We make small freestyle drones and sell them through dealers, who also stock the spares.
We want a ready-wired FPV freestyle quadcopter in the 3.5 inch class; the pilot adds the battery and an action camera.

1. Volume: 2,000 a year.
2. It flies on 3.5 inch propellers. Dealers' spares must fit: propellers with a 1.5 mm bore and two M2 screws 5 mm apart, and motors on four M2 screws on a 12 mm circle.
3. With propellers and antennas fitted it lies within 240 x 240 mm. Without battery and action camera it weighs at most 300 g.
4. It carries an action camera of up to 80 g on the common three-prong M5 mount, and a six-cell battery of 140 g with an XT60 plug.
5. It runs at 22.2 V nominal (25.2 V full) and 750 W. Thrust is at least three times the take-off weight, and top speed at least 80 km/h.
6. It takes a 19 to 20 mm flight camera with M2 side threads. The pilot can set its tilt from level to 45 degrees up.
7. It takes a digital video transmitter, 30 x 30 x 14 mm, and control boards, all on 20 x 20 mm M2 holes.
8. A push of 100 N at any motor, in any direction, leaves no lasting bend.
9. Battery and action camera stay on through a 50 g knock.
10. A 30 N tug on the battery lead doesn't reach a soldered joint.
11. In the field, with hex keys, a pilot can replace a broken motor support without unsoldering anything or taking out the boards.
12. It is flown outdoors over grass and dust, at 0 to 40 °C, with full-power bursts of up to 5 seconds.

## Design

**What 520 g asks of each rotor**

At the limits of the brief the craft takes off at 300 + 80 + 140 = 520 g, or 5.1 N. Three times that is 15.3 N, so 3.8 N a rotor. A 90 mm disc has 0.00636 m². The ideal power is 3.8^1.5 / √(2 x 1.2 x 0.00636) = 60 W. If the propeller is half as good as ideal, the shaft needs 120 W.

At 32,000 rpm (3,351 rad/s) that is 0.036 N m. I rate the motor at 0.045 N m, or 151 W, with 0.08 N m at peak. A pitch of 2 inches at that speed advances 27 m/s, above the 22 m/s asked for.

The crash loads are 100 N at a motor, 0.14 x 50 x 9.81 = 69 N from the battery and 39 N from the action camera.

**Getting 90 mm discs past a body with a 20 mm camera bay**

The camera bay and its side cheeks make the nose 31 mm wide. With a motor diagonal of 162 mm and arms at 45°, the motors would stand 57.3 mm from the centre plane and the blades would run 3 mm into the cheeks. A longer diagonal would cure that, but for 3 mm of clearance it lengthens the lever on every arm by 9 mm.

I keep 162 mm and lay the arms at 38° to the cross axis. The blades then pass the cheeks by 3.3 mm, and front and rear discs clear each other by 9.6 mm.

The transmitter could sit on top of the two boards, but its 13.5 mm would raise battery and camera by 10 mm or more. It goes behind them, in a bay 25 mm high between two 2 mm plates.

**Arms that come out one at a time**

A one-piece lower plate with arms is lighter in screws, but one broken arm would mean stripping the whole craft. So there are four identical arms, symmetrical about their length: one spare fits every corner.

Their roots lie in channels of a milled X plate, under the lower deck. Two M2 screws an arm go up through X plate and arm into threads in the deck. The root is forked, so it slides off the stack screw beside it.

The channels are 3.7 mm deep for 4 mm arms. The deck therefore bears on the arms and not on the channel walls, even with an arm 0.2 mm thin. The two lug screws pull across that gap, so they get only 0.1 N m: 0.1 / (0.2 x 0.002) = 250 N.

**Aluminium or carbon for the plates**

Carbon laminate is the usual choice and would be lighter, at about 1.6 g/cm³ against 2.8. I take 7075-T6: it is at least as stiff as woven laminate of the same thickness, it bends where laminate splinters, and the 2 mm deck can be tapped. Windows win back part of the mass.

With 100 N up or down at the motor, the arm is worst at its first window. There the lever is 38.3 mm and 4.6 x 4 mm of section is left: 3,830 / 12.3 = 310 MPa, or about 320 with the edge chamfers. At the outer screw it is about 300 MPa. The alloy yields at 500.

Arms, deck and top plate are routed from plate. X plate and cheeks are milled, and the standoffs turned. At 2,000 craft a year none of these needs a mould or die.

**A motor 20 mm across the stator**

Each rotor is a direct-drive outrunner with twelve teeth and fourteen magnets. At 1,800 rpm/V, 32,000 rpm takes 17.8 V of the 22.2. The motor gives 0.0053 N m an ampere, so 0.045 N m takes 8.5 A, and four motors 34 A: the 750 W of the brief.

At full speed the iron sees 7 x 533 = 3.7 kHz, hence stamped laminations of 0.2 mm. Two 683 bearings (3 x 7 x 3) carry the shaft; a 9 mm bearing would come within 0.5 mm of the M2 mounting threads.

The bell top is turned and milled from 7075, with open spokes for cooling air. It is pressed onto the 2 mm seat of a hardened 3 mm shaft and into a steel flux ring. The propellers are moulded in polycarbonate, 4,000 of each hand a year.

**Soft parts where it hits the ground**

Arm guards, chin bumper, camera fork, tail holder and lead bridge are injection moulded in TPU. The craft stands on the guards. The motor screws pass through the guards in steel sleeves, so they tighten on metal.

**Power and wiring**

The battery lead is two 16 AWG wires. It is tied to the lead bridge before it reaches the speed controller, so a tug goes into the standoffs. A 330 µF capacitor sits beside the battery pads. Three 20 AWG leads a motor run in braid along the arm. The flight camera's cable has a bow that takes up the tilt. There is no fuse or switch; the plug isolates.

Bought in are the camera, transmitter, receiver, antennas, plug, bearings, magnets and screws.

**Order of assembly and service**

Arms go into the X plate, the deck goes on, and the arm screws are tightened before the lug screws. Standoffs, cheeks and bumper follow, then guards and motors, transmitter, camera and tail. The speed controller goes in, and the battery lead is soldered and tied while it is still open. The flight controller, top plate, fork, battery pad and strap close the craft. Propellers go on last.

To change an arm, take out its two arm screws and four motor screws and peel off the tapes that hold the leads. Ease the lug screws and the stack screw beside it, and slide the arm out.

**Check against the brief**

1. Volume: met; the processes suit 2,000 a year.
2. Spares: met, 1.5 mm pin, M2 at 5 mm, M2 on a 12 mm circle. A motor screw that stands more than 0.5 mm further into the base touches the coils, so spares must be the right length.
3. Size: met, 218 x 212 mm. Mass: met on paper, with a budget of 245 g. A piece-by-piece estimate in aluminium comes nearer 270 g; weigh the first sample.
4. Payload and plug: met. The M5 bolt has a nylon patch where it runs in the nut; a plain bolt could shake loose and let the camera fall on someone. The pilot must renew the bolt once the patch no longer drags. Whether the soft fork holds the nut against the extra drag has to be tested.
5. 22.2 V and 750 W: met by rating, at 34 x 22.2 = 755 W. A full battery's 25.2 V is within the capacitor's 35 V and the transistors' 40 V. Thrust and speed: to be tested. The blades are 0.9 mm thick over most of their outer half so that they fill well; thinner ones would fly better.
6. Camera: met, about 10° down to 50° up. The lens stands up to 5 mm ahead of the cheeks, so a square nose-on hit lands on it. That stays open: the cheeks must reach at least 5 mm further forward before release.
7. Transmitter and boards: met. The transmitter's 30 mm goes into 31.8 mm between capacitor and tail holder, and its 14 mm into the 25 mm bay; it and both boards sit on M2 holes 20 mm apart.
8. 100 N: up or down, the arm holds at 320 of 500 MPa. A sideways push, the motor's bearings, the X plate, and the deck's edge and threads are to be tested.
9. 50 g: the top plate sees about 62 MPa from the strap. The grip of strap and fork is to be tested.
10. Lead tug: to be tested. The bridge is soft and gives some millimetres, so the wires run in a bow before the solder: 16.5 mm of wire spans 15.1 mm, and the bridge can go back 3.7 mm before they draw straight. More give than that would reach the joint.
11. Arm change: to be tested. It takes six screws out and three eased. The lug screws stand 17.2 mm from the centre plane, so that their key passes the speed controller's edge by 0.45 mm; 0.4 mm further in it would all but touch.
12. Bursts in hot air: to be tested, and the weakest point. The speed controller loses an estimated 11 W at full power. In still air its 0.0028 m² would rise by 11 / (10 x 0.0028) = 390 K. It depends on short bursts and the propellers' wash, and long runs at high throttle are not shown to be safe. The speed controller therefore senses its own temperature and eases the power back before it overheats, with enough thrust left to land. The temperature at which it starts has to be found by test at 40 °C, and a hot craft will climb less briskly. Grass and dust: to be tested, since the bay is open at the sides and the motors are open to the air.

design.py (build123d, millimetres) builds the pieces and their assembly, and ends with product, the parts list, where each made piece names the folder of its shop programs. Its other words: bodies: what moves as one, the first standing still; joins: how the copies of a body hold; joints: a tree, each at 0 in the pose drawn; holds_by: the pair that keeps a setting, or hand, or load; stops: copies that meet at the end of a range; cables: drawn only; order: each copy with the way it comes from, and how far; show: about six seconds of the product at work; comes_out: pulls right out; yearly: how many are made in a year; spec: the ratings, loads, sizes and flows of such a product; drives: what moves each axis; tools: tool points with their payload; balances: it walks, flies, swims or balances; tolerances: datums, sizes and fits that matter, by piece. Part 1 of 2:

FILE: design.py
"""3.5 inch FPV freestyle quadcopter, digital build. The nose points to -y; +x is the craft's left side."""
import functools
import math

from build123d import *


# ---- Frame: levels over the floor, and places
MOTOR_R, ARM_ANGLE = 81, 38
ARM_Z, ARM_T, ARM_W = 5, 4, 8
ROOT_W = 9.4  # inside the X plate's channel
PLATE_T, EDGE_BREAK, BAY_H = 2, 0.4, 25
DECK_Z = ARM_Z + ARM_T
BAY_Z = DECK_Z + PLATE_T
TOP_Z = BAY_Z + BAY_H
ROOF_Z = TOP_Z + PLATE_T
POST_X = 12.75
NOSE_Y, FRONT_Y, MID_Y, TAIL_Y = -53.6, -26.2, 26, 65
LUG_X = 17.2  # the key passes the speed controller's edge
STACK_PITCH = 20  # standard 20 x 20 M2 face for stack and transmitter
VTX_Y = 44.5
ARM_SCREW_R = (18.8, 24)
M2_CLEAR, M3_CLEAR, M5_CLEAR = 2.2, 3.2, 5.2
TPU_GRIP = 0.3  # by which a TPU seat is smaller than what it holds
ROUTER_R = 1.1  # least inside radius of the routed plates
X_FLOOR, X_WALL, X_REACH, X_WALL_REACH, CHANNEL_PLAY = 1.5, 1.1, 28, 26, 0.1
ARM_PROUD = 0.3  # over the X plate's walls and lugs, so that the deck clamps the thinnest arm too
CHANNEL_DEPTH = ARM_T - ARM_PROUD
X_Z, X_T = ARM_Z - X_FLOOR, X_FLOOR + CHANNEL_DEPTH
POST_D, POST_WAIST, POST_END, POST_THREAD = 5.5, 4.6, 3, 7.5
POST_RINGS, POST_RING_W, POST_RING_DEPTH = (0.9, 1.9), 0.5, 0.2
TAB_H = 5
SHORT_POST = BAY_H - TAB_H

# ---- Nose
CAMERA_BAY = 20  # standard bay for a 19 to 20 mm micro camera
CHEEK_T, CHEEK_WEB, CHEEK_BEVEL = 5.5, 2, 1.2
CAMERA_Y, CAMERA_Z, CAMERA_TILT = -49, 25, 15
SPARE_HOLE = (46.2, 22.6)
CHEEK_SLOTS = ((3.4, 90, 175), (6.4, 88, 120))  # radius about the spare hole, from and to in degrees
TICKS, TICK_FROM, TICK_STEP, TICK_R, TICK_DEPTH = 7, 95, 6, (8.2, 9.6), 0.15
CHEEK_FOOT_H, CHEEK_BOSS_Z, TAP_RUN = 4, 30.6, 1
FORK_T, BOLT_Y, BOLT_Z = 3, -38.3, 49
PRONG_MID, PRONG_GAP, PRONG_SIDE = 3, 3.2, 4  # standard three-prong action camera mount
FORK_HALF = PRONG_MID / 2 + PRONG_GAP + PRONG_SIDE
PRONG_ROUND = 0.6
NUT_AF, NUT_SINK = 8, 1.6
NUT_SEAT_AF = NUT_AF - TPU_GRIP  # the pocket keeps the nut from turning
BUMPER_T, BUMPER_SINK, HEAD_SEAT_D = 3, 1, 6

# ---- Motor: heights from its seat on the arm
MOTOR_PCD = 12  # standard seat: four M2 on a 12 mm circle
BASE_T, BASE_LOBE_R, BASE_HUB_D = 2.4, 2.1, 9.6
TUBE_D, TUBE_TOP, TUBE_BORE, TUBE_LEAD = 8.6, 9.5, 6, 0.3
KEY_D, KEY_DEPTH = 2, 0.35  # a round key in each lamination's bore
KEY_X = (TUBE_D + KEY_D) / 2 - KEY_DEPTH
BEARING_D, BEARING_W, BEARING_LEAD, LOW_BEARING_Z = 7, 3, 0.2, 0.6
BEARING_SEAT = BEARING_D - 0.01
STATOR_D, STATOR_Z, SHEET_T, SHEETS, TEETH = 20, 3.9, 0.2, 20, 12
STACK_H = SHEETS * SHEET_T
YOKE_D, TOOTH_W, SHOE_T, SLOT_MOUTH, BOND_GAP = 11, 1.5, 0.7, 1.3, 0.04
COAT_T, END_TURN = 0.15, 1  # the coils end 0.75 under the bell and 0.55 over the tips of the motor's screws
POLES, AIR_GAP, MAGNET_ARC, MAGNET_H = 14, 0.2, 21, 4.5
RING_D, RING_BORE, RING_Z, RING_H, RING_BREAK = 24.8, 23, 3.5, 5.5, 0.15
BELL_Z = RING_Z + RING_H
SPIGOT_H, RIM_H, RIM_BORE = 0.7, 0.9, 21.4
RING_GRIP, COMB_H, COMB_ARC = 0.06, 1.2, MAGNET_ARC + 0.3  # the comb's notches space the magnets
HUB_D, HUB_LOW, HUB_TOP = 10, 0.8, 3.9  # the last two from the bell's seat on the ring
SPOKE_W, SPOKE_GAP, WINDOW_R, RUNG_R, RUNG_W = 1, 4.2, 0.8, 7.5, 0.6
SHAFT_D, SEAT_D, PIN_D, PIN_H = 3, 2, 1.5, 4
SEAT_GRIP, SEAT_LEAD = 0.015, 0.2  # pressed with retaining compound; this seat alone holds the bell against the thrust
SHIM_T, SHIM_D, END_FLOAT = 0.3, 4.3, 0.1
SHAFT_Z = LOW_BEARING_Z - SHIM_T - END_FLOAT  # the screw seats on the shaft's end, and leaves the bearings free
SHAFT_LENGTH = BELL_Z + HUB_LOW - SHAFT_Z
SHAFT_THREAD, SHAFT_BREAK, SHAFT_LEAD = 3.6, 0.15, 0.4
PROP_Z = BELL_Z + HUB_TOP
PROP_SCREW_PITCH = 5  # standard T-mount: 1.5 mm pin between two M2 screws
PROP_HUB_D, PROP_HUB_H, PROP_HUB_ROUND, PROP_SINK, BLADES = 11.6, 6.3, 0.6, 0.9, 3
# Blade stations: radius, leading and trailing edge in plan, their heights, thickness. Pitch 2 inch.
BLADE = [(4, 3.3, -3, 5, 1, 2.4), (9, 4.4, -4.1, 5.4, 0.7, 1.4), (14, 5.1, -4.6, 5.6, 0.8, 1.15), (19, 5.6, -4.2, 5.6, 1.5, 1),
         (24, 5.7, -3.5, 5.4, 2.3, 0.9), (29, 5.5, -2.9, 5.2, 2.8, 0.9), (34, 4.7, -2.6, 4.9, 3.1, 0.9), (38.5, 3.3, -2.4, 4.6, 3.3, 0.9),
         (42, 1.6, -2.4, 4.3, 3.5, 0.9), (45, -0.6, -2.3, 4.05, 3.75, 0.7)]
TRAILING_EDGE = 0.25
AEROFOIL = [(0.015, 0.5), (0.06, 0.88), (0.15, 1), (0.3, 1), (0.5, 1), (0.7, 1), (0.8, 0.98), (0.87, 0.88), (0.94, 0.5), (1, 0)]
CAMBER = 0.05
PROP_POCKETS, PROP_POCKET_H = [(-3.2, 0), (3.2, 0)], 3.6
GUARD_WALL, GUARD_PLAY, GUARD_FLOOR, GUARD_NOSE = 1.3, 0.2, 1.4, 15
LIMITER_D, LIMITER_FLANGE_D, LIMITER_FLANGE_T = 3.2, 4.6, 0.4  # the motor's screws tighten on steel
# Rotors in the controller's order: side (+1 left), end (+1 rear), hand (+1 anticlockwise from above), a blade's angle
ROTORS = [(-1, 1, 1, 38), (-1, -1, -1, 90), (1, 1, -1, 88), (1, -1, 1, 98)]

# ---- Electronics
BOARD_T, BOARD_HOLE = 1.6, 3
LOW_SPACER, HIGH_SPACER = 4, 5
GROMMET_D, GROMMET_LOW, GROMMET_H = 4.5, 2, 5
ESC_Z = BAY_Z + LOW_SPACER + GROMMET_LOW
FC_Z = ESC_Z + GROMMET_H + HIGH_SPACER
ESC_W, ESC_L, ESC_CORNER = 32, 35, 2.5
ESC_TAB_WS, ESC_FRONT, ESC_REAR = (15, 25), -23.5, 22.5  # front and rear tab
PHASE_PAD_X, PHASE_PITCH = 14.4, 3.6
BATTERY_PAD, BATTERY_HOLE, PHASE_HOLE = (9, 19.8), 2.2, 1.1
FC_W, FC_FRONT, FC_REAR = 29.6, -21, 16.7
SH_PITCH, SH_WIRE_H, SIGNAL_WIRE = 1, 1.5, 0.7  # standard JST SH sockets
VTX_SOCKET_X, RX_PADS, RX_PAD_PITCH = -2.2, (5.8, 15.3), 1.4
CAP_D, CAP_L, CAP_PITCH, CAP_LEAD_D, CAP_Y = 8, 12, 3.5, 0.6, 17
CAP_HOLE, CAP_HOLE_Y, CAP_Z = 0.9, CAP_Y - 1.3, CAP_D / 2 + 0.3  # the last over the board
VTX_POSTS = 25.5
VTX_LAYERS, VTX_GAP = (3.4, 1, 5.4, 1, 2.7), 2.4  # base, board, frame, board, lid
VTX_TOP = BAY_Z + sum(VTX_LAYERS)
RX_SIZE, RX_Z = (17, 3.5, 11), 28
RX_SEAT_W = RX_SIZE[0] - TPU_GRIP
HOLDER_FACE, SLEEVE_D, SLEEVE_BORE = 69, 8.4, POST_D - TPU_GRIP
DIPOLE_Y, DIPOLE_Z, DIPOLE_D, DIPOLE_SPAN = 83.5, 10, 4.4, 146
STALK_Y, STALK_Z, STALK_LEAN, STALK_D, STALK_BOSS = 76, 21.3, 45, 2.8, 10.5
DIPOLE_BORE, STALK_BORE = DIPOLE_D - TPU_GRIP, STALK_D - TPU_GRIP
LEAD_D, LEAD_Z, LEAD_WIRE, BRAID_LAP, SHRINK_L = 7.2, 31.6, 3, 6, 12
LEAD_NECK = (28.5, 35)  # the braid lies flat on the wires here, under the cable tie
TIE_Y, TIE_W, TIE_T = 30.8, 2.5, 1
LEAD_PATH = [(0, 40, LEAD_Z), (0, 49, 30.4), (0.5, 58, 30.6), (1.8, 65.2, 36.7), (5.4, 74, 51), (8, 74.9, 66.5)]
PLUG_AT, PLUG_TURN = (9.5, 73.2, 79.8), (14, 15, -10)
XT60_PITCH = 7.2  # standard XT60: two 3.5 mm contacts
WIRE_D, BRAID_W, BRAID_H, WRAP_T = 1.7, 6.4, 3, 0.3
BRAID_FROM, BRAID_KNEE, BRAID_TO, BRAID_RISE = 26.5, 40, 68, 2.4
PAD_T, TREAD_H, TREAD_PITCH, TREAD_GAP = 3, 0.4, 2.2, 0.6
STRAP_Y, STRAP_W, STRAP_T, STRAP_WELT = 12, 16, 2, 1.6
BUCKLE_BARS, BUCKLE_WIRE = ((31.4, 48.2), (28.8, 55.1)), 1.6

UP = (Align.CENTER, Align.CENTER, Align.MIN)
DOWN = (Align.CENTER, Align.CENTER, Align.MAX)


# ---- Sketch helpers
def path(corners, radius=0, closed=True):
    """Lines through the corners (x, y) or (x, y, radius), joined by tangent arcs."""
    points, turns = [Vector(c[0], c[1]) for c in corners], []
    for k, (corner, p) in enumerate(zip(corners, points)):
        r = corner[2] if len(corner) > 2 else radius
        a, b = (points[k - 1] - p).normalized(), (points[(k + 1) % len(points)] - p).normalized()
        half = math.radians(a.get_angle(b)) / 2
        if r == 0 or half > 1.57 or not closed and k in (0, len(points) - 1):
            turns.append((p, None, p))
        else:
            turns.append((p + a * (r / math.tan(half)), p + (a + b).normalized() * (r / math.sin(half) - r), p + b * (r / math.tan(half))))
    edges = []
    for k, (start, middle, end) in enumerate(turns):
        if middle is not None:
            edges.append(Edge.make_three_point_arc(start, middle, end))
        onward = turns[(k + 1) % len(turns)][0]
        if (closed or k < len(turns) - 1) and (onward - end).length > 1e-6:
            assert (onward - end).dot(points[(k + 1) % len(points)] - points[k]) > 0, f"radii overlap after {corners[k]}"
            edges.append(Edge.make_line(end, onward))
    return Wire(edges)


def outline(corners, radius=0):
    """The face inside a closed path; its normal is +z."""
    area = sum(a[0] * b[1] - b[0] * a[1] for a, b in zip(corners, [*corners[1:], corners[0]]))
    return Face(path(corners if area > 0 else corners[::-1], radius))


def band(corners, thickness, radius=0):
    """A strip of even thickness along an open path."""
    face = Face(path(corners, radius, closed=False).offset_2d(thickness / 2))
    return face if face.normal_at().Z > 0 else -face


def across_y(half):
    """A half outline and its mirror image across the y axis."""
    return [*half, *((-c[0], *c[1:]) for c in reversed(half))]


def across_x(half):
    """A half outline and its mirror image across the x axis."""
    return [*half, *((c[0], -c[1], *c[2:]) for c in reversed(half))]


def four_ways(quarter):
    return across_y([*((c[0], -c[1], *c[2:]) for c in reversed(quarter)), *quarter])


def polar(r, angle, centre=(0, 0)):
    return centre[0] + r * math.cos(math.radians(angle)), centre[1] + r * math.sin(math.radians(angle))


def on_arm(r, aside=0, side=1, end=1):
    """The point r along an arm and aside from its centre line."""
    x, y = polar(aside, ARM_ANGLE + 90, polar(r, ARM_ANGLE))
    return side * x, end * y


def square(pitch, y=0):
    return [(i * pitch / 2, y + j * pitch / 2) for i in (-1, 1) for j in (-1, 1)]


def pairs(*ys):
    return [(side * POST_X, y) for y in ys for side in (-1, 1)]


def at(places, z, turn=Location()):
    return [Pos(x, y, z) * turn for x, y in places]


def slot(x, y0, y1, width):
    return outline([(x - width / 2, y0), (x + width / 2, y0), (x + width / 2, y1), (x - width / 2, y1)], min(width / 2, 1.5))


def hexagon(x, y, r):
    return outline([polar(r, 30 + 60 * k, (x, y)) for k in range(6)], ROUTER_R)


ARM_SCREWS = [on_arm(r, 0, side, end) for side, end, *_ in ROTORS for r in ARM_SCREW_R]
LUGS = [(-LUG_X, 0), (LUG_X, 0)]
MOTOR_HOLES = [polar(MOTOR_PCD / 2, 45 + 90 * k) for k in range(4)]
PROP_HOLES = [(0, -PROP_SCREW_PITCH / 2), (0, PROP_SCREW_PITCH / 2)]


def deck_outline():
    return outline(across_y([(5.5, -54.2), (9, -57.4), (14.4, -57.4), (15.8, -55.9), (15.8, -47), (13.5, -43.5, 4), (13.5, -32, 6), (16, -28, 4), (16, -22.5),
                             (*on_arm(27.5, 3.6, 1, -1), 2.5), (*on_arm(27.5, -3.6, 1, -1), 2.5), (16.8, -7.5, 3), (16.8, -4.2), (19.6, -2.2), (19.6, 2.2), (16.8, 4.2), (16.8, 7.5, 3),
                             (*on_arm(27.5, -3.6), 2.5), (*on_arm(27.5, 3.6), 2.5), (17, 22), (17, 29), (15, 31.5), (15, 52.5), (16.2, 55), (16.2, 66.5), (14, 68.7), (10, 68.7), (6.5, 65)]), 1.5)


def deck_windows():
    front = [hexagon(0, -30, 3.6), hexagon(-5.6, -36.5, 3.2), hexagon(5.6, -36.5, 3.2)]
    under_stack = [outline(across_y([(2, end * 8.6), (7.5, end * 13.4), (8.5, end * reach)]), 1.6) for end, reach in ((-1, 22.5), (1, 28))]
    under_transmitter = outline(across_y([(7, 31.5), (7, 38), (11, 38), (11, 51), (7, 51), (7, 61)]), 1.6)
    return [*front, slot(0, -50.5, -42.5, 15), hexagon(0, 0, 5), *under_stack, under_transmitter]


DECK_HOLES = {M2_CLEAR: [*square(STACK_PITCH), *square(STACK_PITCH, VTX_Y), *LUGS], M3_CLEAR: pairs(NOSE_Y, FRONT_Y, MID_Y, TAIL_Y)}


def routed_plate(shape, thickness, windows, holes, tapped=()):
    with BuildPart() as plate:
        extrude(shape, thickness)
        chamfer(plate.faces().sort_by(Axis.Z)[-1].edges(), EDGE_BREAK)
        extrude(windows, thickness, mode=Mode.SUBTRACT)
        for d, places in [*holes.items(), (2, tapped)]:
            if places:
                with Locations(places):
                    Hole(d / 2)
    return plate.part


def make_lower_deck():
    return routed_plate(deck_outline(), PLATE_T, deck_windows(), DECK_HOLES, ARM_SCREWS)


NOSE_EDGE = [(3.5, -50.5, 6), (8.3, -54.5), (10, -57), (14, -57), (16, -55), (16, -48.5), (13.3, -45.5), (13.3, -33), (16, -30.5), (16, -24.5)]


def top_outline():
    return outline(across_y([*NOSE_EDGE, (13.3, -21.5), (13.3, 20.5), (15.8, 23.5), (15.8, 28.5), (13.3, 31.5), (13.3, 52), (16, 55), (16, 66.3), (14, 68.3), (11, 68.3),
                             (7.8, 62.5, 4), (3.8, 59, 5)]), 1.5)


def battery_windows():
    """The slots that top plate and pad share."""
    chevron = band([(-5, 14.5), (0, 17.3), (5, 14.5)], 2.4, 4)
    clover = outline(across_y([(2, 32.5), (3.2, 36), (7.3, 36), (7.3, 40.5), (3.2, 40.5), (2, 44)]), 1.3)
    return [slot(0, -2, 11, 4.4), slot(-7, -5, 7.5, 2.6), slot(7, -5, 7.5, 2.6), chevron, clover]


def top_windows():
    return [*battery_windows(), slot(0, -20, -6.5, 4.4), slot(-5.2, -46.5, -28, 7.4), slot(5.2, -46.5, -28, 7.4)]


TOP_HOLES = {M3_CLEAR: pairs(NOSE_Y, FRONT_Y, MID_Y, TAIL_Y)}


def make_top_plate():
    """Beside the strap 17 mm of its width are left, which yield at a pull of 550 N: 400 times the pack's weight."""
    return routed_plate(top_outline(), PLATE_T, top_windows(), TOP_HOLES)


ARM_TIP = [(8.6, 6.2), (6, 8.1), (-5, 8.1), (-12.5, ARM_W / 2, 8)]  # from the motor's axis
ARM_RELIEF_D = 6.5  # clears the shaft's screw
ARM_SLOTS = [(41, 49, 3.4), (51, 60, 4), (62, 71, 4.4)]  # from, to and width, under the braid


def arm_outline():
    """The mitred roots butt in pairs; the fork lets an arm slide off its stack screw, which lies to one side or the other."""
    w, slope, gap = ROOT_W / 2, math.tan(math.radians(ARM_ANGLE)), 0.15
    along, aside = polar(STACK_PITCH / math.sqrt(2), 45 - ARM_ANGLE)
    fork = aside + 1.2
    root = [(X_REACH + 2, ARM_W / 2, 4), (X_WALL_REACH, w, 4), (w / slope + gap, w, 1), (fork / slope + gap, fork, 0.5), (along + 1.6, fork, 1.6)]
    return outline(across_x([*((MOTOR_R + c[0], *c[1:]) for c in ARM_TIP), *root]), 2)


def arm_windows():
    with BuildSketch() as windows:
        for start, end, width in ARM_SLOTS:
            with Locations(((start + end) / 2, 0)):
                SlotOverall(end - start, width)
    return windows.faces()


ARM_HOLES = {M2_CLEAR: [*((MOTOR_R + x, y) for x, y in MOTOR_HOLES), *((r, 0) for r in ARM_SCREW_R)], ARM_RELIEF_D: [(MOTOR_R, 0)]}


def make_arm():
    """100 N at the motor bends the net section at the outer screw to 300 MPa and at the first slot to 310; the alloy yields at 500."""
    return routed_plate(arm_outline(), ARM_T, arm_windows(), ARM_HOLES)


# ---- Milled and turned frame parts
X_HALF = ROOT_W / 2 + X_WALL
X_CENTRE_D = 5
X_HOLES = {M2_CLEAR: [*square(STACK_PITCH), *ARM_SCREWS], X_CENTRE_D: [(0, 0)]}


def x_outline():
    return outline(four_ways([(19.4, 2.2, 1), (16.2, 3.9, 1.6), (*on_arm(17.4, -X_HALF), 1.6), (*on_arm(X_REACH, -X_HALF), 1), (*on_arm(X_REACH, X_HALF), 1), (*on_arm(18.5, X_HALF), 3)]))


def x_channel():
    """The four arm channels; they open out where the walls end."""
    w, a = (ROOT_W + CHANNEL_PLAY) / 2, math.radians(ARM_ANGLE)
    quarter = [(*on_arm(X_WALL_REACH, -w), 0.4), on_arm(X_WALL_REACH, -X_HALF - 3), on_arm(X_REACH + 4, -X_HALF - 3), on_arm(X_REACH + 4, X_HALF + 3),
               on_arm(X_WALL_REACH, X_HALF + 3), (*on_arm(X_WALL_REACH, w), 0.4)]
    half = [*((c[0], -c[1], *c[2:]) for c in reversed(quarter)), (w / math.sin(a), 0, 0.8), *quarter]
    return outline([(0, -w / math.cos(a), 0.8), *half, (0, w / math.cos(a), 0.8), *((-c[0], *c[1:]) for c in reversed(half))])


def x_windows():
    return [outline([(0, end * 7.5), (9, end * 14.5), (-9, end * 14.5)], 1.6) for end in (-1, 1)]


def make_x_plate():
    with BuildPart() as plate:
        extrude(x_outline(), X_T)
        chamfer(plate.faces().sort_by(Axis.Z)[0].edges(), EDGE_BREAK)
        extrude(x_channel().moved(Pos(0, 0, X_FLOOR)), CHANNEL_DEPTH, mode=Mode.SUBTRACT)
        extrude(x_windows(), X_T, mode=Mode.SUBTRACT)
        for d, places in {**X_HOLES, 2: LUGS}.items():
            with Locations(places):
                Hole(d / 2)
    return plate.part


# The cheek is drawn with x forward and y up, its inner face on z = 0.
CHEEK_FRONT = [(57.3, TOP_Z, 0), (62, 29.4, 1.5), (62, 25.6, 2.5), (57.4, 20.2, 3), (57.4, BAY_Z, 0)]
CHEEK_PIVOT = (-CAMERA_Y, CAMERA_Z)


def cheek_outline():
    return outline([(23.4, TOP_Z - TAB_H, 0.5), (23.4, TOP_Z, 0.5), *CHEEK_FRONT, (43, BAY_Z, 0.5), (43, 15.8, 3), (33.3, TOP_Z - TAB_H, 2.2)])


def cheek_pocket():
    foot = BAY_Z + CHEEK_FOOT_H
    return outline([(29.8, 34.8), (49.5, 34.8), (49.5, CHEEK_BOSS_Z, 0.8), (58.4, CHEEK_BOSS_Z), (59.6, 28.8), (59.6, 26.3), (55.5, 21.2, 4), (55.5, foot), (45.1, foot), (34, 32.2, 2), (29.8, 32.2)], 1.1)


def cheek_windows():
    foot = BAY_Z + CHEEK_FOOT_H
    upper = outline([(49.6, CHEEK_BOSS_Z), (56.4, CHEEK_BOSS_Z), (59, 26.4), (56.6, 23.3)], 0.85)
    lower = outline([(47.4, foot), (55.5, foot, 1.1), (55.5, 20.2), (53, 22.6), (46.3, 17.2)], 0.85)
    with BuildSketch() as slots:
        for r, start, end in CHEEK_SLOTS:
            SlotArc(Edge.make_three_point_arc(*(polar(r, a, SPARE_HOLE) for a in (start, (start + end) / 2, end))), M2_CLEAR)
    return [upper, lower, *slots.faces()]


def cheek_ticks():
    return [[polar(r, TICK_FROM + k * TICK_STEP, SPARE_HOLE) for r in (TICK_R[0], TICK_R[1] + (0.5 if k % 3 == 0 else 0))] for k in range(TICKS)]


@functools.cache
def make_right_cheek():
    with BuildPart() as cheek:
        extrude(cheek_outline(), CHEEK_T)
        front = [e for e in cheek.edges() if e.center().X > CHEEK_FRONT[0][0] - 0.2 and abs(e.tangent_at().Z) < 0.1]
        chamfer(front, CHEEK_BEVEL)
        extrude(cheek_pocket().moved(Pos(0, 0, CHEEK_WEB)), CHEEK_T, mode=Mode.SUBTRACT)
        extrude(cheek_windows(), CHEEK_T, dir=(0, 0, 1), mode=Mode.SUBTRACT)
        with Locations(CHEEK_PIVOT, SPARE_HOLE):
            Hole(M2_CLEAR / 2)
        for a, b in cheek_ticks():
            with BuildSketch(Plane((*a, CHEEK_WEB), x_dir=(0, 0, -1), z_dir=Vector(b) - Vector(a))):
                Polygon((0, -0.1), (TICK_DEPTH, 0), (0, 0.1), align=None)
            extrude(amount=math.dist(a, b), dir=Vector(b) - Vector(a), mode=Mode.SUBTRACT)
        for x, y, d, depth in ((-FRONT_Y, TOP_Z, M3_CLEAR, TAB_H), (-NOSE_Y, TOP_Z, 3, TOP_Z - CHEEK_BOSS_Z), (-NOSE_Y, BAY_Z + CHEEK_FOOT_H + TAP_RUN, 3, CHEEK_FOOT_H + TAP_RUN)):
            with Locations(Location((x, y, CHEEK_T / 2), (90, 0, 0))):
                Cylinder(d / 2, depth, align=UP, mode=Mode.SUBTRACT)
    return cheek.part


def make_left_cheek():
    right = make_right_cheek()
    with BuildPart() as cheek:
        mirror(right, Plane.XY)
    return cheek.part


def standoff(length):
    r = POST_D / 2
    with BuildPart() as post:
        with BuildSketch(Plane.XZ):
            with BuildLine():
                Polyline((r, length - POST_END), (r, length), (0, length), (0, 0), (r, 0), (r, POST_END))
                ThreePointArc((r, POST_END), (POST_WAIST / 2, length / 2), (r, length - POST_END))
            make_face()
            with Locations([(r, z) for ring in POST_RINGS for z in (ring, length - ring)]):
                Rectangle(2 * POST_RING_DEPTH, POST_RING_W, mode=Mode.SUBTRACT)
        revolve(axis=Axis.Z)
        Cylinder(2.5 / 2, length, align=UP, mode=Mode.SUBTRACT)
        with Locations((0, 0, 0), (0, 0, length - POST_THREAD)):
            Cylinder(3 / 2, POST_THREAD, align=UP, mode=Mode.SUBTRACT)
    return post.part


def make_short_standoff():
    return standoff(SHORT_POST)


def make_long_standoff():
    return standoff(BAY_H)


def nut_seat():
    """The hexagon of the nut's pocket, on the right prong's outer face."""
    with BuildSketch(Plane.YZ.offset(-FORK_HALF)) as seat:
        with Locations((BOLT_Y, BOLT_Z - ROOF_Z)):
            RegularPolygon(NUT_SEAT_AF / 2, 6, major_radius=False)
    return seat.sketch


def make_camera_fork():
    z = BOLT_Z - ROOF_Z
    base = outline(across_y([*NOSE_EDGE, (14, -22.6)]), 0.8)
    prong = outline([(BOLT_Y + y, h, r) for y, h, r in across_y([(9.1, FORK_T - 1.5, 0), (6.5, z + 2.7, 3), (3.6, z + 6, 3)])])
    with BuildPart() as prongs:
        for x, width in ((-FORK_HALF, PRONG_SIDE), (-PRONG_MID / 2, PRONG_MID), (FORK_HALF - PRONG_SIDE, PRONG_SIDE)):
            extrude(Plane.YZ.offset(x) * prong, width)
        fillet([e for face in prongs.faces().filter_by(Axis.X) for e in face.edges() if e.center().Z > FORK_T], PRONG_ROUND)
    with BuildPart() as fork:
        extrude(base, FORK_T)
        chamfer(fork.faces().sort_by(Axis.Z)[-1].edges(), EDGE_BREAK)
        add(prongs.part)
        for side in (-1, 1):
            foot = outline([(side * x, h, r) for x, h, r in ((FORK_HALF - 1, FORK_T - 1, 0), (FORK_HALF + 2.1, FORK_T - 1, 0), (FORK_HALF + 2.1, FORK_T, 0), (FORK_HALF, FORK_T + 0.1, 1.8), (FORK_HALF - 0.1, FORK_T + 2.4, 0), (FORK_HALF - 1, FORK_T + 2.4, 0))])
            extrude(Plane.XZ.offset(-BOLT_Y) * foot, 7.7, both=True)
        with Locations(Location((0, BOLT_Y, z), (0, 90, 0))):
            Cylinder(M5_CLEAR / 2, 2 * FORK_HALF, mode=Mode.SUBTRACT)
        extrude(nut_seat(), NUT_SINK, mode=Mode.SUBTRACT)
        with Locations(pairs(NOSE_Y, FRONT_Y)):
            Hole(M3_CLEAR / 2)
    return fork.part


def make_chin_bumper():
    plan = outline(across_y([(5, -55.6, 5), (8.5, -58.7, 1.5), (14.9, -58.7, 1.5), (17.2, -56.3, 1.5), (17.2, -49, 0.5), (9, -49, 1), (6, -51.5, 2)]))
    seat = offset(deck_outline(), GUARD_PLAY)
    with BuildPart() as bumper:
        extrude(plan, BUMPER_T + PLATE_T)
        chamfer(bumper.faces().sort_by(Axis.Z)[0].edges(), EDGE_BREAK)
        extrude(seat.moved(Pos(0, 0, BUMPER_T)), PLATE_T, dir=(0, 0, 1), mode=Mode.SUBTRACT)
        with Locations([Location((x, y, 0), (180, 0, 0)) for x, y in pairs(NOSE_Y)]):
            CounterBoreHole(M3_CLEAR / 2, HEAD_SEAT_D / 2, BUMPER_SINK)
    return bumper.part


GUARD_RIM_Z, GUARD_SEAT_Z, GUARD_TOP = 4.4, ARM_Z - GUARD_FLOOR, DECK_Z + 1.8
LIMITER_Z, LIMITER_HOLE = GUARD_SEAT_Z - LIMITER_FLANGE_T, LIMITER_D - TPU_GRIP
GUARD_PLAN = [(GUARD_NOSE, 4.2), (6.8, 8.1 + GUARD_PLAY + GUARD_WALL), (-5.4, 8.1 + GUARD_PLAY + GUARD_WALL), (-10.6, 6.7)]
GUARD_PANEL, GUARD_PANEL_Z, GUARD_DRAIN_D = (5.8, 4.4, 0.3), 7.3, 4


def make_arm_guard():
    """Cups the arm's tip and stands on the floor; x points outward from the motor's axis."""
    rim = outline(across_x(GUARD_PLAN), 1.2)
    bilge = outline(across_x([(0.88 * x - 0.2, 0.92 * y) for x, y in GUARD_PLAN]), 1.1)
    sole = outline(across_x([(0.45 * x, 0.5 * y) for x, y in GUARD_PLAN]), 0.6)
    seat = offset(outline(across_x([*ARM_TIP, (-20, ARM_W / 2, 0)]), 2), GUARD_PLAY)
    toe = ARM_TIP[0][0] + GUARD_PLAY
    with BuildPart() as guard:
        loft([plan.moved(Pos(0, 0, z)) for z, plan in zip((0, 2.6, GUARD_RIM_Z, GUARD_TOP), (sole, bilge, rim, rim))], ruled=True)
        chamfer(guard.faces().sort_by(Axis.Z)[-1].edges(), 0.6)
        extrude(Plane.XZ * outline([(-20, DECK_Z), (toe - 1, DECK_Z), (toe + 0.5, GUARD_TOP + 0.2), (-20, GUARD_TOP + 0.2)]), 15, both=True, mode=Mode.SUBTRACT)
        extrude(seat.moved(Pos(0, 0, ARM_Z)), 10, dir=(0, 0, 1), mode=Mode.SUBTRACT)
        with Locations((0, 0, ARM_Z)):
            Box(4.2, 30, 10, align=UP, mode=Mode.SUBTRACT)
        with BuildSketch(Plane.YZ.offset(GUARD_NOSE)):
            with Locations((0, GUARD_PANEL_Z)):
                RectangleRounded(*GUARD_PANEL[:2], 0.8)
        extrude(amount=-GUARD_PANEL[2], mode=Mode.SUBTRACT)
        with Locations([Location((x, y, 0), (180, 0, 0)) for x, y in MOTOR_HOLES]):
            CounterBoreHole(LIMITER_HOLE / 2, LIMITER_FLANGE_D / 2 + 0.1, GUARD_SEAT_Z)
        Hole(GUARD_DRAIN_D / 2)
    return guard.part


HOLDER_SIDE = [(60, BAY_Z, 0), (60, TOP_Z, 0), (HOLDER_FACE, TOP_Z, 0), (71.5, 38.4), (75.5, 38.7), (82.5, 31.5), (78.1, 23.5), (87.7, 14.3), (87.7, 8.2), (84.3, 4), (80, 3.4), (73, BAY_Z)]
HOLDER_WINDOW, HOLDER_ROUND = (17, 30.5), 0.8
LEAD_SCOOP, LEAD_SCOOP_W = [(66, 31.8), (76, 42.4), (66, 42.4)], 11
FEED_D, FEED_Z, FEED_GROOVE_D = 2.6, DIPOLE_Z + 1.5, 1.4
STALK_PLANE = Plane((0, STALK_Y, STALK_Z), x_dir=(1, 0, 0), z_dir=(0, math.sin(math.radians(STALK_LEAN)), math.cos(math.radians(STALK_LEAN))))


def tail_bay():
    """The hollow for the antennas' cables and the one behind the receiver, open toward the front"""
    with BuildPart() as bay:
        extrude(Plane.YZ * outline([(60, 9), (78, 9), (80, 14), (80, 17.3), (STALK_Y, STALK_Z), (60, STALK_Z)]), RX_SIZE[0] / 2, both=True)
        extrude(Plane.YZ * outline([(60, RX_Z - 3), (75.5, RX_Z - 3), (78.5, RX_Z + 2), (77, RX_Z + 5), (60, RX_Z + 5)]), RX_SIZE[0] / 2 - 2, both=True)
    return bay.part


def make_tail_holder(drilled=True):
    """Slides over the rear standoffs; grips both antennas and the receiver."""
    plan = outline(across_y([(8.6, HOLDER_FACE), (8.6, TAIL_Y), (POST_X + SLEEVE_D / 2 - 0.1, TAIL_Y), (14.3, 72, 6), (11.5, 90)]))
    (low, high), bay = HOLDER_WINDOW, tail_bay()
    with BuildPart() as holder:
        extrude(plan, 45)
        extrude(Plane.YZ * outline(HOLDER_SIDE, 1), 20, both=True, mode=Mode.INTERSECT)
        fillet([e for e in holder.edges() if abs(e.center().X) > 11 and e.center().Y > HOLDER_FACE and abs(e.tangent_at().X) < 0.6 and e.length < BAY_H], HOLDER_ROUND)
        with Locations(at(pairs(TAIL_Y), BAY_Z)):
            Cylinder(SLEEVE_D / 2, BAY_H, align=UP)
        with Locations(STALK_PLANE.offset(2)):
            Cylinder(3, STALK_BOSS - 2, align=UP)
        extrude(Plane.YZ * outline([(55, low, 0), (TAIL_Y + 3, low), (TAIL_Y + 3, high), (55, high, 0)], 2), 20, both=True, mode=Mode.SUBTRACT)
        with Locations(pairs(TAIL_Y)):
            Hole(SLEEVE_BORE / 2)
        extrude(Plane.YZ * outline(LEAD_SCOOP), LEAD_SCOOP_W / 2, both=True, mode=Mode.SUBTRACT)
        with Locations((0, HOLDER_FACE, RX_Z)):
            Box(RX_SEAT_W, 2 * RX_SIZE[1], RX_SIZE[2], mode=Mode.SUBTRACT)
        add(bay, mode=Mode.SUBTRACT)
        with Locations(Location((0, DIPOLE_Y, FEED_Z), (90, 0, 0))):
            Cylinder(FEED_D / 2, 10, align=UP, mode=Mode.SUBTRACT)
        with Locations(Location((0, DIPOLE_Y, DIPOLE_Z), (0, 90, 0))):
            Cylinder(DIPOLE_BORE / 2, 40, mode=Mode.SUBTRACT)
        with Locations(Location((0, DIPOLE_Y - DIPOLE_BORE / 2 + 0.1, FEED_Z), (0, 90, 0))):
            Cylinder(FEED_GROOVE_D / 2, 20, align=UP, mode=Mode.SUBTRACT)  # the coaxial cable lies here while the dipole slides in
        if drilled:
            with Locations(STALK_PLANE.offset(-2)):
                Cylinder(STALK_BORE / 2, STALK_BOSS + 2, align=UP, mode=Mode.SUBTRACT)
    return holder.part


BRIDGE_H, BRIDGE_T, HARNESS_X, HARNESS_Z = 8.5, 4, 6.3, 33
BRIDGE_SLOTS = [(0, LEAD_Z - LEAD_WIRE / 2, 2 * LEAD_WIRE), (-HARNESS_X, HARNESS_Z - 1.2, 2.4), (HARNESS_X, HARNESS_Z - 1.2, 2.4)]  # x, floor and width
TONGUE_W, TONGUE_EARS, TONGUE_TOP = 2 * (LEAD_WIRE + WRAP_T), 9.4, LEAD_Z - LEAD_WIRE / 2 - WRAP_T


def make_lead_bridge():
    """Hangs on the middle standoffs. The battery lead and two harnesses are laid into its slots, which the top plate shuts,
    and the lead is tied down on its tongue; z = 0 is the top plate's underside."""
    neck, end = TIE_Y + TIE_W / 2 + 0.1 - MID_Y, LEAD_NECK[1] - MID_Y
    tongue = outline(across_y([(TONGUE_W / 2, 0, 0), (TONGUE_W / 2, neck, 0), (TONGUE_EARS / 2, neck), (TONGUE_EARS / 2, end)]), 0.5)
    with BuildPart() as bridge:
        with Locations(pairs(0)):
            Cylinder(4, BRIDGE_H, align=DOWN)
        Box(2 * POST_X, BRIDGE_T, BRIDGE_H, align=DOWN)
        extrude(tongue.moved(Pos(0, 0, -BRIDGE_H)), TONGUE_TOP - TOP_Z + BRIDGE_H)
        for x in (-POST_X - 3.2, POST_X + 1.2):
            extrude(Plane.YZ.offset(x) * outline([(0, 0), (7.5, 0), (7.5, -2), (3.5, -BRIDGE_H + 1), (0, -BRIDGE_H + 1)]), 2)
        with Locations(pairs(0)):
            Hole(SLEEVE_BORE / 2)
        for x, floor, width in BRIDGE_SLOTS:
            way = outline([(x + c[0], *c[1:]) for c in across_y([(width / 2, floor - TOP_Z, 1.1), (width / 2, -0.4), (width / 2 + 0.4, 0)])])
            extrude(Plane.XZ * way, BRIDGE_T / 2, both=True, mode=Mode.SUBTRACT)
    return bridge.part


def pad_outline():
    half = [(2.2, -6.5), (2.2, -16.3), (12.8, -9.8), (12.8, 20), (8.8, 23), (8.8, 29), (12.8, 32), (12.8, 48.5), (6.8, 55.5)]
    return outline([*half, (0, 50.5), *across_y(half)[len(half):]], 1)


def tread_grooves():
    """Two crossing sets of grooves, which leave a diamond tread."""
    for angle in (45, 135):
        with BuildSketch(Plane.XY.offset(PAD_T)) as grooves:
            with Locations([polar((k - 16) * TREAD_PITCH, angle, (0, 20)) for k in range(33)]):
                Rectangle(TREAD_GAP, 70, rotation=angle)
        yield grooves.sketch


def make_battery_pad():
    tread = list(tread_grooves())
    with BuildPart() as pad:
        extrude(pad_outline(), PAD_T)
        extrude(battery_windows(), PAD_T, mode=Mode.SUBTRACT)
        for grooves in tread:
            extrude(grooves, -TREAD_H, clean=False, mode=Mode.SUBTRACT)
    return pad.part


# ---- Motor
def base_outline():
    """Four lobes, one for each screw."""
    reach, corners = MOTOR_PCD / 2 + BASE_LOBE_R, []
    for angle in range(45, 360, 90):
        corners += [(*polar(BASE_HUB_D / 2 + 0.2, angle - 45), 2.2), *(polar(side * 1.9, angle + 90, polar(reach, angle)) for side in (-1, 1))]
    return outline(corners, 1.6)


def make_motor_base():
    flange = base_outline()
    with BuildPart() as base:
        extrude(flange, BASE_T)
        Cylinder(BASE_HUB_D / 2, STATOR_Z, align=UP)
        Cylinder(TUBE_D / 2, TUBE_TOP, align=UP)
        chamfer(base.faces().sort_by(Axis.Z)[-1].edges(), TUBE_LEAD)
        with Locations((KEY_X, 0, STATOR_Z)):
            Cylinder(KEY_D / 2, TUBE_TOP, align=UP, mode=Mode.SUBTRACT)
        Hole(TUBE_BORE / 2)
        Cylinder(BEARING_SEAT / 2, LOW_BEARING_Z + BEARING_W, align=UP, mode=Mode.SUBTRACT)
        with Locations((0, 0, TUBE_TOP)):
            Cylinder(BEARING_SEAT / 2, BEARING_W, align=DOWN, mode=Mode.SUBTRACT)
        chamfer([e for e in base.edges().filter_by(GeomType.CIRCLE) if abs(e.radius - BEARING_SEAT / 2) < 0.01 and round(e.center().Z, 2) in (0, TUBE_TOP)], BEARING_LEAD)
        with Locations(MOTOR_HOLES):
            Cylinder(2 / 2, BASE_T, align=UP, mode=Mode.SUBTRACT)
    return base.part


def stator_slot():
    """One slot, centred on +x, with its mouth running out past the rim."""
    a = 180 / TEETH
    flank = lambda r: polar(TOOTH_W / 2, a - 90, polar(r, a))
    shoe = STATOR_D / 2 - SHOE_T
    return across_x([(*flank(YOKE_D / 2), 0.3), (*flank(shoe - 0.2), 0.2), (shoe, SLOT_MOUTH / 2, 0.2), (STATOR_D / 2 + 0.5, SLOT_MOUTH / 2, 0.2)])


def stator_face():
    with BuildSketch() as face:
        Circle(STATOR_D / 2)
        with PolarLocations(0, TEETH):
            add(outline(stator_slot()), mode=Mode.SUBTRACT)
    return face.sketch


def stator_bore():
    with BuildSketch() as bore:
        Circle((TUBE_D + BOND_GAP) / 2)
        with Locations((KEY_X, 0)):
            Circle((KEY_D - BOND_GAP) / 2, mode=Mode.SUBTRACT)
    return bore.sketch


def make_lamination():
    """Thin sheet with bonding varnish, for 3.7 kHz at full speed."""
    face, bore = stator_face(), stator_bore()
    with BuildPart() as sheet:
        extrude(face, SHEET_T)
        extrude(bore, SHEET_T, mode=Mode.SUBTRACT)
    return sheet.part


def make_stator_coat():
    """Epoxy, fused onto the slots and both ends of the stack before it is wound; z = 0 is the stack's underside."""
    face = stator_face()
    with BuildPart() as coat:
        with BuildSketch(Plane.XY.offset(-COAT_T)):
            offset(face, COAT_T)
            Circle(STATOR_D / 2 - 0.25, mode=Mode.INTERSECT)
            Circle(BASE_HUB_D / 2 + 0.1, mode=Mode.SUBTRACT)
        extrude(amount=STACK_H + 2 * COAT_T)
        extrude(face, STACK_H, mode=Mode.SUBTRACT)
    return coat.part


def make_winding():
    """Twelve coils and the crossovers that link them; z = 0 is the stack's underside."""
    core, inner, outer = STACK_H + 2 * COAT_T, YOKE_D / 2 + 0.3, STATOR_D / 2 - SHOE_T - 0.4
    with BuildPart() as coil:
        for r, width in ((inner, 2.9), (outer, 4.4)):
            with BuildSketch(Plane.YZ.offset(r)):
                with Locations((0, STACK_H / 2)):
                    RectangleRounded(width, core + 2 * END_TURN, 1.1)
        loft(ruled=True)
        with Locations((0, 0, STACK_H / 2)):
            Box(STATOR_D, TOOTH_W + 2 * COAT_T, core, mode=Mode.SUBTRACT)
    with BuildPart() as winding:
        with PolarLocations(0, TEETH, 180 / TEETH):
            add(coil.part)
        with BuildSketch(Plane.XY.offset(0.1 - COAT_T - END_TURN)):
            Circle(inner + 0.6)
            Circle(inner - 0.2, mode=Mode.SUBTRACT)
        extrude(amount=0.6)
    return winding.part

def bell_section():
    """Half section as (radius, z); z = 0 is the seat on the flux ring."""
    spigot, rim, low = (RING_BORE + RING_GRIP) / 2, RIM_BORE / 2, -SPIGOT_H - COMB_H
    return [(SEAT_D / 2, HUB_LOW + SEAT_LEAD), (SEAT_D / 2 + SEAT_LEAD, HUB_LOW), (rim - 1.6, HUB_LOW), (rim, 0), (rim, low), (spigot - SEAT_LEAD, low), (spigot, low + SEAT_LEAD),
            (spigot, 0), (RING_D / 2, 0), (RING_D / 2, RIM_H - 0.4), (RING_D / 2 - 0.4, RIM_H), (rim + 0.8, RIM_H), (HUB_D / 2, HUB_TOP), (SEAT_D / 2, HUB_TOP)]


def bell_windows():
    """Two narrow windows between the spokes of a pair, with a rung between them, and a wide one between two pairs."""
    edge = SPOKE_GAP / 2 + SPOKE_W
    with BuildSketch() as windows:
        for start, end in ((HUB_D / 2 + 0.3, RUNG_R - RUNG_W / 2), (RUNG_R + RUNG_W / 2, RING_D)):
            with Locations((start, 0)):
                Rectangle(end - start, SPOKE_GAP, align=(Align.MIN, Align.CENTER))
        with Locations((edge, edge)):
            Rectangle(RING_D, RING_D, align=Align.MIN)
        Circle(RIM_BORE / 2 - 0.1, mode=Mode.INTERSECT)
        fillet([v for v in windows.vertices() if abs(v.Y) > 0.1], WINDOW_R)
    return windows.faces()


def comb_notch():
    """The seat of one magnet, centred on +x; it runs out on both sides of the spigot."""
    return outline(across_x([polar(RING_BORE / 2 + 2, COMB_ARC / 2), polar(RIM_BORE / 2 - 1.6, COMB_ARC / 2)]), 1.1)


def make_bell_top():
    windows = bell_windows()
    with BuildPart() as bell:
        revolve(Plane.XZ * outline(bell_section()), Axis.Z)
        with BuildSketch():
            with PolarLocations(0, 4):
                add(windows)
        extrude(amount=HUB_TOP + 1, both=True, mode=Mode.SUBTRACT)
        with BuildSketch(Plane.XY.offset(-SPIGOT_H)):
            with PolarLocations(0, POLES):
                add(comb_notch())
        extrude(amount=-COMB_H, mode=Mode.SUBTRACT)
        with Locations(PROP_HOLES):
            Hole(2 / 2)
    return bell.part


def make_flux_ring():
    with BuildPart() as ring:
        Cylinder(RING_D / 2, RING_H, align=UP)
        chamfer(ring.edges().filter_by(GeomType.CIRCLE), RING_BREAK)
        Hole(RING_BORE / 2)
    return ring.part


def ring_lining(depth, height, arc):
    """An arc that is bonded into the flux ring, centred on +x."""
    with BuildPart() as lining:
        with BuildSketch(Plane.XZ.rotated((0, 0, -arc / 2))):
            with Locations(((RING_BORE - BOND_GAP) / 2, 0)):
                Rectangle(depth, height, align=(Align.MAX, Align.MIN))
        revolve(axis=Axis.Z, revolution_arc=arc)
    return lining.part


def make_magnet():
    return ring_lining((RING_BORE - BOND_GAP - STATOR_D) / 2 - AIR_GAP, MAGNET_H, MAGNET_ARC)


def make_balancing_putty():
    """Goes between two magnets, wherever the balancing machine finds the bell light"""
    return ring_lining(1, 2.5, 360 / POLES - COMB_ARC)


def shaft_steps():
    """Diameter and upper end of the bearing journal, the bell's seat and the propeller's pin."""
    seat_top = SHAFT_LENGTH + HUB_TOP - HUB_LOW
    return [(SHAFT_D, SHAFT_LENGTH), (SEAT_D + SEAT_GRIP, seat_top), (PIN_D - 0.02, seat_top + PIN_H)]


def make_motor_shaft():
    (journal, shoulder), (seat, seat_top), (pin, length) = shaft_steps()
    with BuildPart() as shaft:
        revolve(Plane.XZ * outline([(0, 0), (journal / 2, 0), (journal / 2, shoulder), (seat / 2, shoulder), (seat / 2, seat_top - SHAFT_LEAD), (pin / 2, seat_top), (pin / 2, length), (0, length)]), Axis.Z)
        ends = shaft.faces().sort_by(Axis.Z)
        chamfer([*ends[0].edges(), *ends[-1].edges()], SHAFT_BREAK)
        Cylinder(2 / 2, SHAFT_THREAD, align=UP, mode=Mode.SUBTRACT)
        Cylinder(1.6 / 2, SHAFT_THREAD + 1.2, align=UP, mode=Mode.SUBTRACT)
    return shaft.part


def ring(outer, bore, height):
    with BuildPart() as piece:
        Cylinder(outer / 2, height, align=UP)
        Hole(bore / 2)
    return piece.part


def make_bearing_inner():
    return ring(4.3, SHAFT_D, BEARING_W)


def make_bearing_outer():
    return ring(BEARING_D, 4.6, BEARING_W)


def make_shim():
    return ring(SHIM_D, SHAFT_D + 0.05, SHIM_T)


def make_guard_sleeve():
    with BuildPart() as limiter:
        Cylinder(LIMITER_FLANGE_D / 2, LIMITER_FLANGE_T, align=UP)
        Cylinder(LIMITER_D / 2, ARM_Z - LIMITER_Z, align=UP)
        chamfer(limiter.faces().sort_by(Axis.Z)[-1].edges(), 0.1)
        Hole(M2_CLEAR / 2)
    return limiter.part


def camber_line(station, hand):
    """Trailing edge, middle and leading edge of a blade station."""
    r, lead, trail, z_lead, z_trail, _ = station
    rise = CAMBER * (lead - trail)
    return Vector(r, hand * trail, z_trail), Vector(r, hand * (lead + trail) / 2, (z_lead + z_trail) / 2 + rise), Vector(r, hand * lead, z_lead)


def blade_section(station, hand):
    """An aerofoil with a round nose, laid on the camber line."""
    trail, middle, lead = camber_line(station, hand)
    chord, rise, steep = trail - lead, middle.Z - (trail.Z + lead.Z) / 2, (lead - trail).length / abs(lead.Y - trail.Y)

    def flank(side):
        for x, share in AEROFOIL:
            edge = TRAILING_EDGE if x > 0.3 else 0
            yield lead + chord * x + Vector(0, 0, 4 * rise * x * (1 - x) + side * steep * (edge + share * (station[-1] - edge)) / 2)
    upper, lower = list(flank(1)), list(flank(-1))
    knots = [*(-math.sqrt(x) for x, _ in reversed(AEROFOIL)), 0, *(math.sqrt(x) for x, _ in AEROFOIL)]
    return Face(Wire([Edge.make_spline([*reversed(upper), lead, *lower], parameters=knots), Edge.make_line(lower[-1], upper[-1])]))


def propeller(hand):
    with BuildPart() as blade:
        loft([blade_section(station, hand) for station in BLADE])
    with BuildPart() as prop:
        Cone(PROP_HUB_D / 2 + 0.12, PROP_HUB_D / 2, PROP_HUB_H, align=UP)
        fillet(prop.faces().sort_by(Axis.Z)[-1].edges(), PROP_HUB_ROUND)
        with PolarLocations(0, BLADES):
            add(blade.part)
        with BuildSketch(Plane.XY.offset(PROP_HUB_H)):
            Circle(2.5)
            with Locations(PROP_HOLES):
                Circle(1.9)
            SlotCenterToCenter(PROP_SCREW_PITCH - 0.6, 2.4)
        extrude(amount=-PROP_SINK, mode=Mode.SUBTRACT)
        with Locations(PROP_HOLES):
            Cone(M2_CLEAR / 2 + 0.06, M2_CLEAR / 2 - 0.06, PROP_HUB_H, align=UP, mode=Mode.SUBTRACT)
        Hole(PIN_D / 2)
        with Locations(PROP_POCKETS):
            Cone(1.2, 1.12, PROP_POCKET_H, align=UP, mode=Mode.SUBTRACT)
    return prop.part


def make_propeller_cw():
    return propeller(-1)


def make_propeller_ccw():
    return propeller(1)


# ---- Boards
PHASE_Y = [(k + 0.5) * PHASE_PITCH for k in range(3)]


def esc_outline():
    x, y, (front, rear) = ESC_W / 2, ESC_L / 2, ESC_TAB_WS
    return outline(across_y([(front / 2, ESC_FRONT), (front / 2, -y), (x - ESC_CORNER, -y), (x, ESC_CORNER - y), (x, y - ESC_CORNER), (rear / 2, y - ESC_CORNER + x - rear / 2), (rear / 2, ESC_REAR)]), 1)


def fc_outline():
    return outline(across_y([(FC_W / 2 - 5.5, FC_FRONT), (FC_W / 2, FC_FRONT + 5.5), (FC_W / 2, FC_REAR)]), 2.5)


def board(shape):
    with BuildPart() as card:
        extrude(shape, BOARD_T)
        with Locations(square(STACK_PITCH)):
            Hole(BOARD_HOLE / 2)
    return card.part


def make_speed_controller():
    card = board(esc_outline())
    with BuildPart() as controller:
        add(card)
        with Locations(across_y([BATTERY_PAD])):
            Hole(BATTERY_HOLE / 2)
        with Locations(four_ways([(PHASE_PAD_X, y) for y in PHASE_Y])):
            Hole(PHASE_HOLE / 2)
        with Locations(across_y([(CAP_PITCH / 2, CAP_HOLE_Y)])):
            Hole(CAP_HOLE / 2)
    return controller.part


def make_flight_controller():
    return board(fc_outline())


def make_grommet():
    with BuildPart() as grommet:
        Cylinder(GROMMET_D / 2, GROMMET_H, align=UP)
        chamfer(grommet.edges().filter_by(GeomType.CIRCLE), 0.3)
        with BuildSketch(Plane.XY.offset(GROMMET_LOW)):
            Circle(GROMMET_D)
            Circle(BOARD_HOLE / 2, mode=Mode.SUBTRACT)
        extrude(amount=BOARD_T, mode=Mode.SUBTRACT)
        Hole(2.05 / 2)
    return grommet.part


def make_capacitor():
    """A radial can that lies on the speed controller's rear tab, with its leads bent down into plated holes; z = 0 is the board's upper face."""
    with BuildPart() as can:
        with Locations(Location((0, CAP_Y, CAP_Z), (-90, 0, 0))):
            Cylinder(CAP_D / 2, CAP_L, align=UP)
        fillet(can.edges().filter_by(GeomType.CIRCLE), 0.6)
        for x in (-CAP_PITCH / 2, CAP_PITCH / 2):
            with BuildLine() as lead:
                FilletPolyline((x, CAP_Y + 1, CAP_Z), (x, CAP_HOLE_Y, CAP_Z), (x, CAP_HOLE_Y, -BOARD_T - 0.6), radius=0.7)
            with BuildSketch(Plane(lead.line @ 0, z_dir=(0, 1, 0))):
                Circle(CAP_LEAD_D / 2)
            sweep(path=lead.line)
    return can.part


def make_capacitor_bed():
    """Silicone that beds the can on the board, so that its leads carry nothing"""
    with BuildPart() as bed:
        with BuildSketch(Plane.XZ.offset(-CAP_Y - 0.8)):
            Trapezoid(CAP_D + 2, CAP_D / 2 - 1, 70, align=(Align.CENTER, Align.MIN))
            with Locations((0, CAP_Z)):
                Circle(CAP_D / 2, mode=Mode.SUBTRACT)
        extrude(amount=CAP_Y + 1.1 - ESC_REAR)
    return bed.part


# ---- Bought units
def vtx_layer(height, bevel=None):
    """A case layer: a square with corner posts and the 20 x 20 holes. An outer layer is bevelled on its free face, 0 or -1, and its posts are the heads of the case's screws."""
    with BuildPart() as layer:
        extrude(outline(four_ways([(14.5, 7), (12.4, 9), (12.4, 12.4), (9, 12.4), (7, 14.5)]), 0.6), height)
        if bevel is None:
            with Locations(square(VTX_POSTS)):
                Cylinder(1.9, height, align=UP)
        else:
            chamfer(layer.faces().sort_by(Axis.Z)[bevel].edges(), 0.35)
            for x, y in square(VTX_POSTS):
                with Locations(Location((x, y, 0)) if bevel else Location((x, y, height), (180, 0, 0))):
                    Cylinder(1.95, 4, align=UP, mode=Mode.SUBTRACT)
                    add(case_screw_head())
        with Locations(square(STACK_PITCH)):
            Hole(M2_CLEAR / 2)
    return layer.part


@functools.cache
def case_screw_head():
    with BuildPart(mode=Mode.PRIVATE) as head:
        revolve(Plane.XZ * outline([(0, 0), (2, 0), (2, 0.5), (1.8, 0.5), (1.8, 2, 0.6), (0, 2)]), Axis.Z)
        with BuildSketch(Plane.XY.offset(2)):
            RegularPolygon(0.65, 6, major_radius=False)
        extrude(amount=-0.9, mode=Mode.SUBTRACT)
    return head.part


def make_vtx_base():
    return vtx_layer(VTX_LAYERS[0], 0)


def make_vtx_board():
    with BuildPart() as card:
        with BuildSketch():
            RectangleRounded(VTX_POSTS + 3.8, VTX_POSTS + 3.8, 1.9)
        extrude(amount=VTX_LAYERS[1])
        with Locations(square(STACK_PITCH)):
            Hole(M2_CLEAR / 2)
    return card.part


def make_vtx_frame():
    layer = vtx_layer(VTX_LAYERS[2])
    with BuildPart() as frame:
        add(layer)
        with Locations((-14.5, 0, VTX_LAYERS[2]), (14.5, 0, VTX_LAYERS[2])):
            Box(4, 19, VTX_GAP, align=DOWN, mode=Mode.SUBTRACT)
    return frame.part


def make_vtx_connector():
    """Hangs under the upper board, in a gap of the frame."""
    with BuildPart() as connector:
        Box(1.6, 15, VTX_GAP - 0.8, align=DOWN)
        with Locations((0, 0, 0.8 - VTX_GAP)):
            Box(1.9, 13, 0.6, align=DOWN)
    return connector.part


def make_vtx_lid():
    layer = vtx_layer(VTX_LAYERS[4], -1)
    with BuildPart() as lid:
        add(layer)
        extrude(outline(across_x([(16, 7.6), (10.5, 7.6), (10.5, 5.6), (7, 5.6)]), 0.6), VTX_LAYERS[4], mode=Mode.SUBTRACT)
        with BuildSketch(Plane.YZ.offset(14.5)):
            with Locations((0, 1.6)):
                SlotOverall(9, 3.2)
        extrude(amount=-7.8)
        with BuildSketch(Plane.YZ.offset(14.5)):
            with Locations((0, 1.6)):
                SlotOverall(8.4, 2.6)  # standard USB-C mouth
                Rectangle(6.6, 0.7, mode=Mode.SUBTRACT)
        extrude(amount=-6.2, mode=Mode.SUBTRACT)
        with Locations((9.5, -1.8, 3.2), (9.5, 1.8, 3.2)):
            Cylinder(0.45, 0.3, mode=Mode.SUBTRACT)
    return lid.part


LENS_D, LENS_FRONT, CAMERA_W, CAMERA_FACE, CAMERA_BACK, CAMERA_THREAD = 14, 16.5, 19, 4.5, 8, 3.5


def make_camera_case():
    """The origin lies on the tilt axis; the lens looks to -y."""
    with BuildPart() as case:
        with BuildSketch(Plane.XZ.offset(-CAMERA_BACK)):
            RectangleRounded(CAMERA_W, CAMERA_W, 2)
        extrude(amount=CAMERA_BACK + CAMERA_FACE)
        chamfer(case.faces().sort_by(Axis.Y)[0].edges(), 1.5)
        with BuildSketch(Plane.XZ.offset(CAMERA_FACE)):
            Circle(7.6)
        extrude(amount=1)
        Cylinder(2.5, CAMERA_BAY, rotation=(0, 90, 0))
        with Locations([Location((side * CAMERA_BAY / 2, 0, 0), (0, side * 90, 0)) for side in (-1, 1)]):
            Cylinder(2 / 2, CAMERA_THREAD, align=DOWN, mode=Mode.SUBTRACT)
    return case.part


def make_camera_lens():
    r, y = LENS_D / 2, -LENS_FRONT
    thread = [(6 - 0.25 * (k % 2), -7 - 0.25 * k) for k in range(15)]  # standard M12 x 0.5 lens mount
    barrel = [(0, -CAMERA_FACE - 1), (7.2, -CAMERA_FACE - 1), (7.2, -7), *thread, (6, -11), (r, -12, 0.5), (r, y + 0.8, 0.8), (r - 0.9, y, 0.3), (5.6, y), (5.2, y + 0.3), (5.2, y + 0.8), (0, y + 0.8)]
    with BuildPart() as lens:
        revolve(outline(barrel), Axis.Y)
    return lens.part


def make_camera_glass():
    with BuildPart() as glass:
        with BuildSketch():
            with BuildLine():
                Polyline((5.2, -LENS_FRONT + 0.3), (5.2, -LENS_FRONT + 0.8), (0, -LENS_FRONT + 0.8), (0, -LENS_FRONT - 0.5))
                TangentArc((0, -LENS_FRONT - 0.5), (5.2, -LENS_FRONT + 0.3), tangent=(1, 0))
            make_face()
        revolve(axis=Axis.Y)
    return glass.part


def make_receiver():
    with BuildPart() as unit:
        Box(*RX_SIZE)
        fillet(unit.edges().filter_by(Axis.X), 0.5)
    return unit.part


def make_dipole():
    tip = DIPOLE_SPAN / 2
    half = [(14.5, DIPOLE_D / 2), (19.5, 1.5), (19.5, 0.65), (tip - 10, 0.65), (tip - 9, 1.3), (tip, 1.3, 1), (tip, 0)]
    with BuildPart() as dipole:
        revolve(outline(across_y(half)), Axis.X)
    return dipole.part


def make_video_antenna():
    stalk = STALK_D / 2
    with BuildPart() as antenna:
        revolve(Plane.XZ * outline([(0, 0), (stalk, 0), (stalk, 38), (2.2, 38), (2.2, 40.5), (4.4, 40.5, 0.8), (5.6, 41.9, 0.8), (5.6, 54, 2), (0, 54)]), Axis.Z)
    return antenna.part


def xt60_face(grow=0, cut=0):
    w, t = 7.8 + grow, 4.05 + grow
    return outline(across_x([(w - cut, t, 0.4), (-w + 2.8, t, 1), (-w, t - 2.6, 1)]))


SHEATH_H, PLUG_H, PLUG_MOUTH = 8.5, 13.2, 8


def make_plug_sheath():
    with BuildPart() as sheath:
        loft([xt60_face(cut=2.2), xt60_face(cut=0.6).moved(Pos(0, 0, SHEATH_H))])
        fillet(sheath.faces().sort_by(Axis.Z)[0].edges(), 0.35)
        with Locations([(0, side * 4.05, z) for side in (-1, 1) for z in (2.2, 3.9, 5.6)]):
            Box(9, 0.5, 0.8, mode=Mode.SUBTRACT)
        for z, pitch in ((0, LEAD_WIRE), (SHEATH_H, XT60_PITCH)):
            with BuildSketch(Plane.XY.offset(z)):
                SlotCenterToCenter(pitch, 3.7)
        loft(mode=Mode.SUBTRACT)
    return sheath.part


def make_plug_housing():
    with BuildPart() as housing:
        extrude(xt60_face(), PLUG_H)
        extrude(xt60_face(0.4), 1.2)
        extrude(xt60_face(-0.8).moved(Pos(0, 0, PLUG_H)), -PLUG_MOUTH, mode=Mode.SUBTRACT)
        with Locations([(0, side * 3.1, PLUG_H - 0.5) for side in (-1, 1)]):
            Box(1, 0.9, PLUG_MOUTH, align=DOWN)
        with Locations((-XT60_PITCH / 2, 0), (XT60_PITCH / 2, 0)):
            Hole(3.5 / 2)
    return housing.part
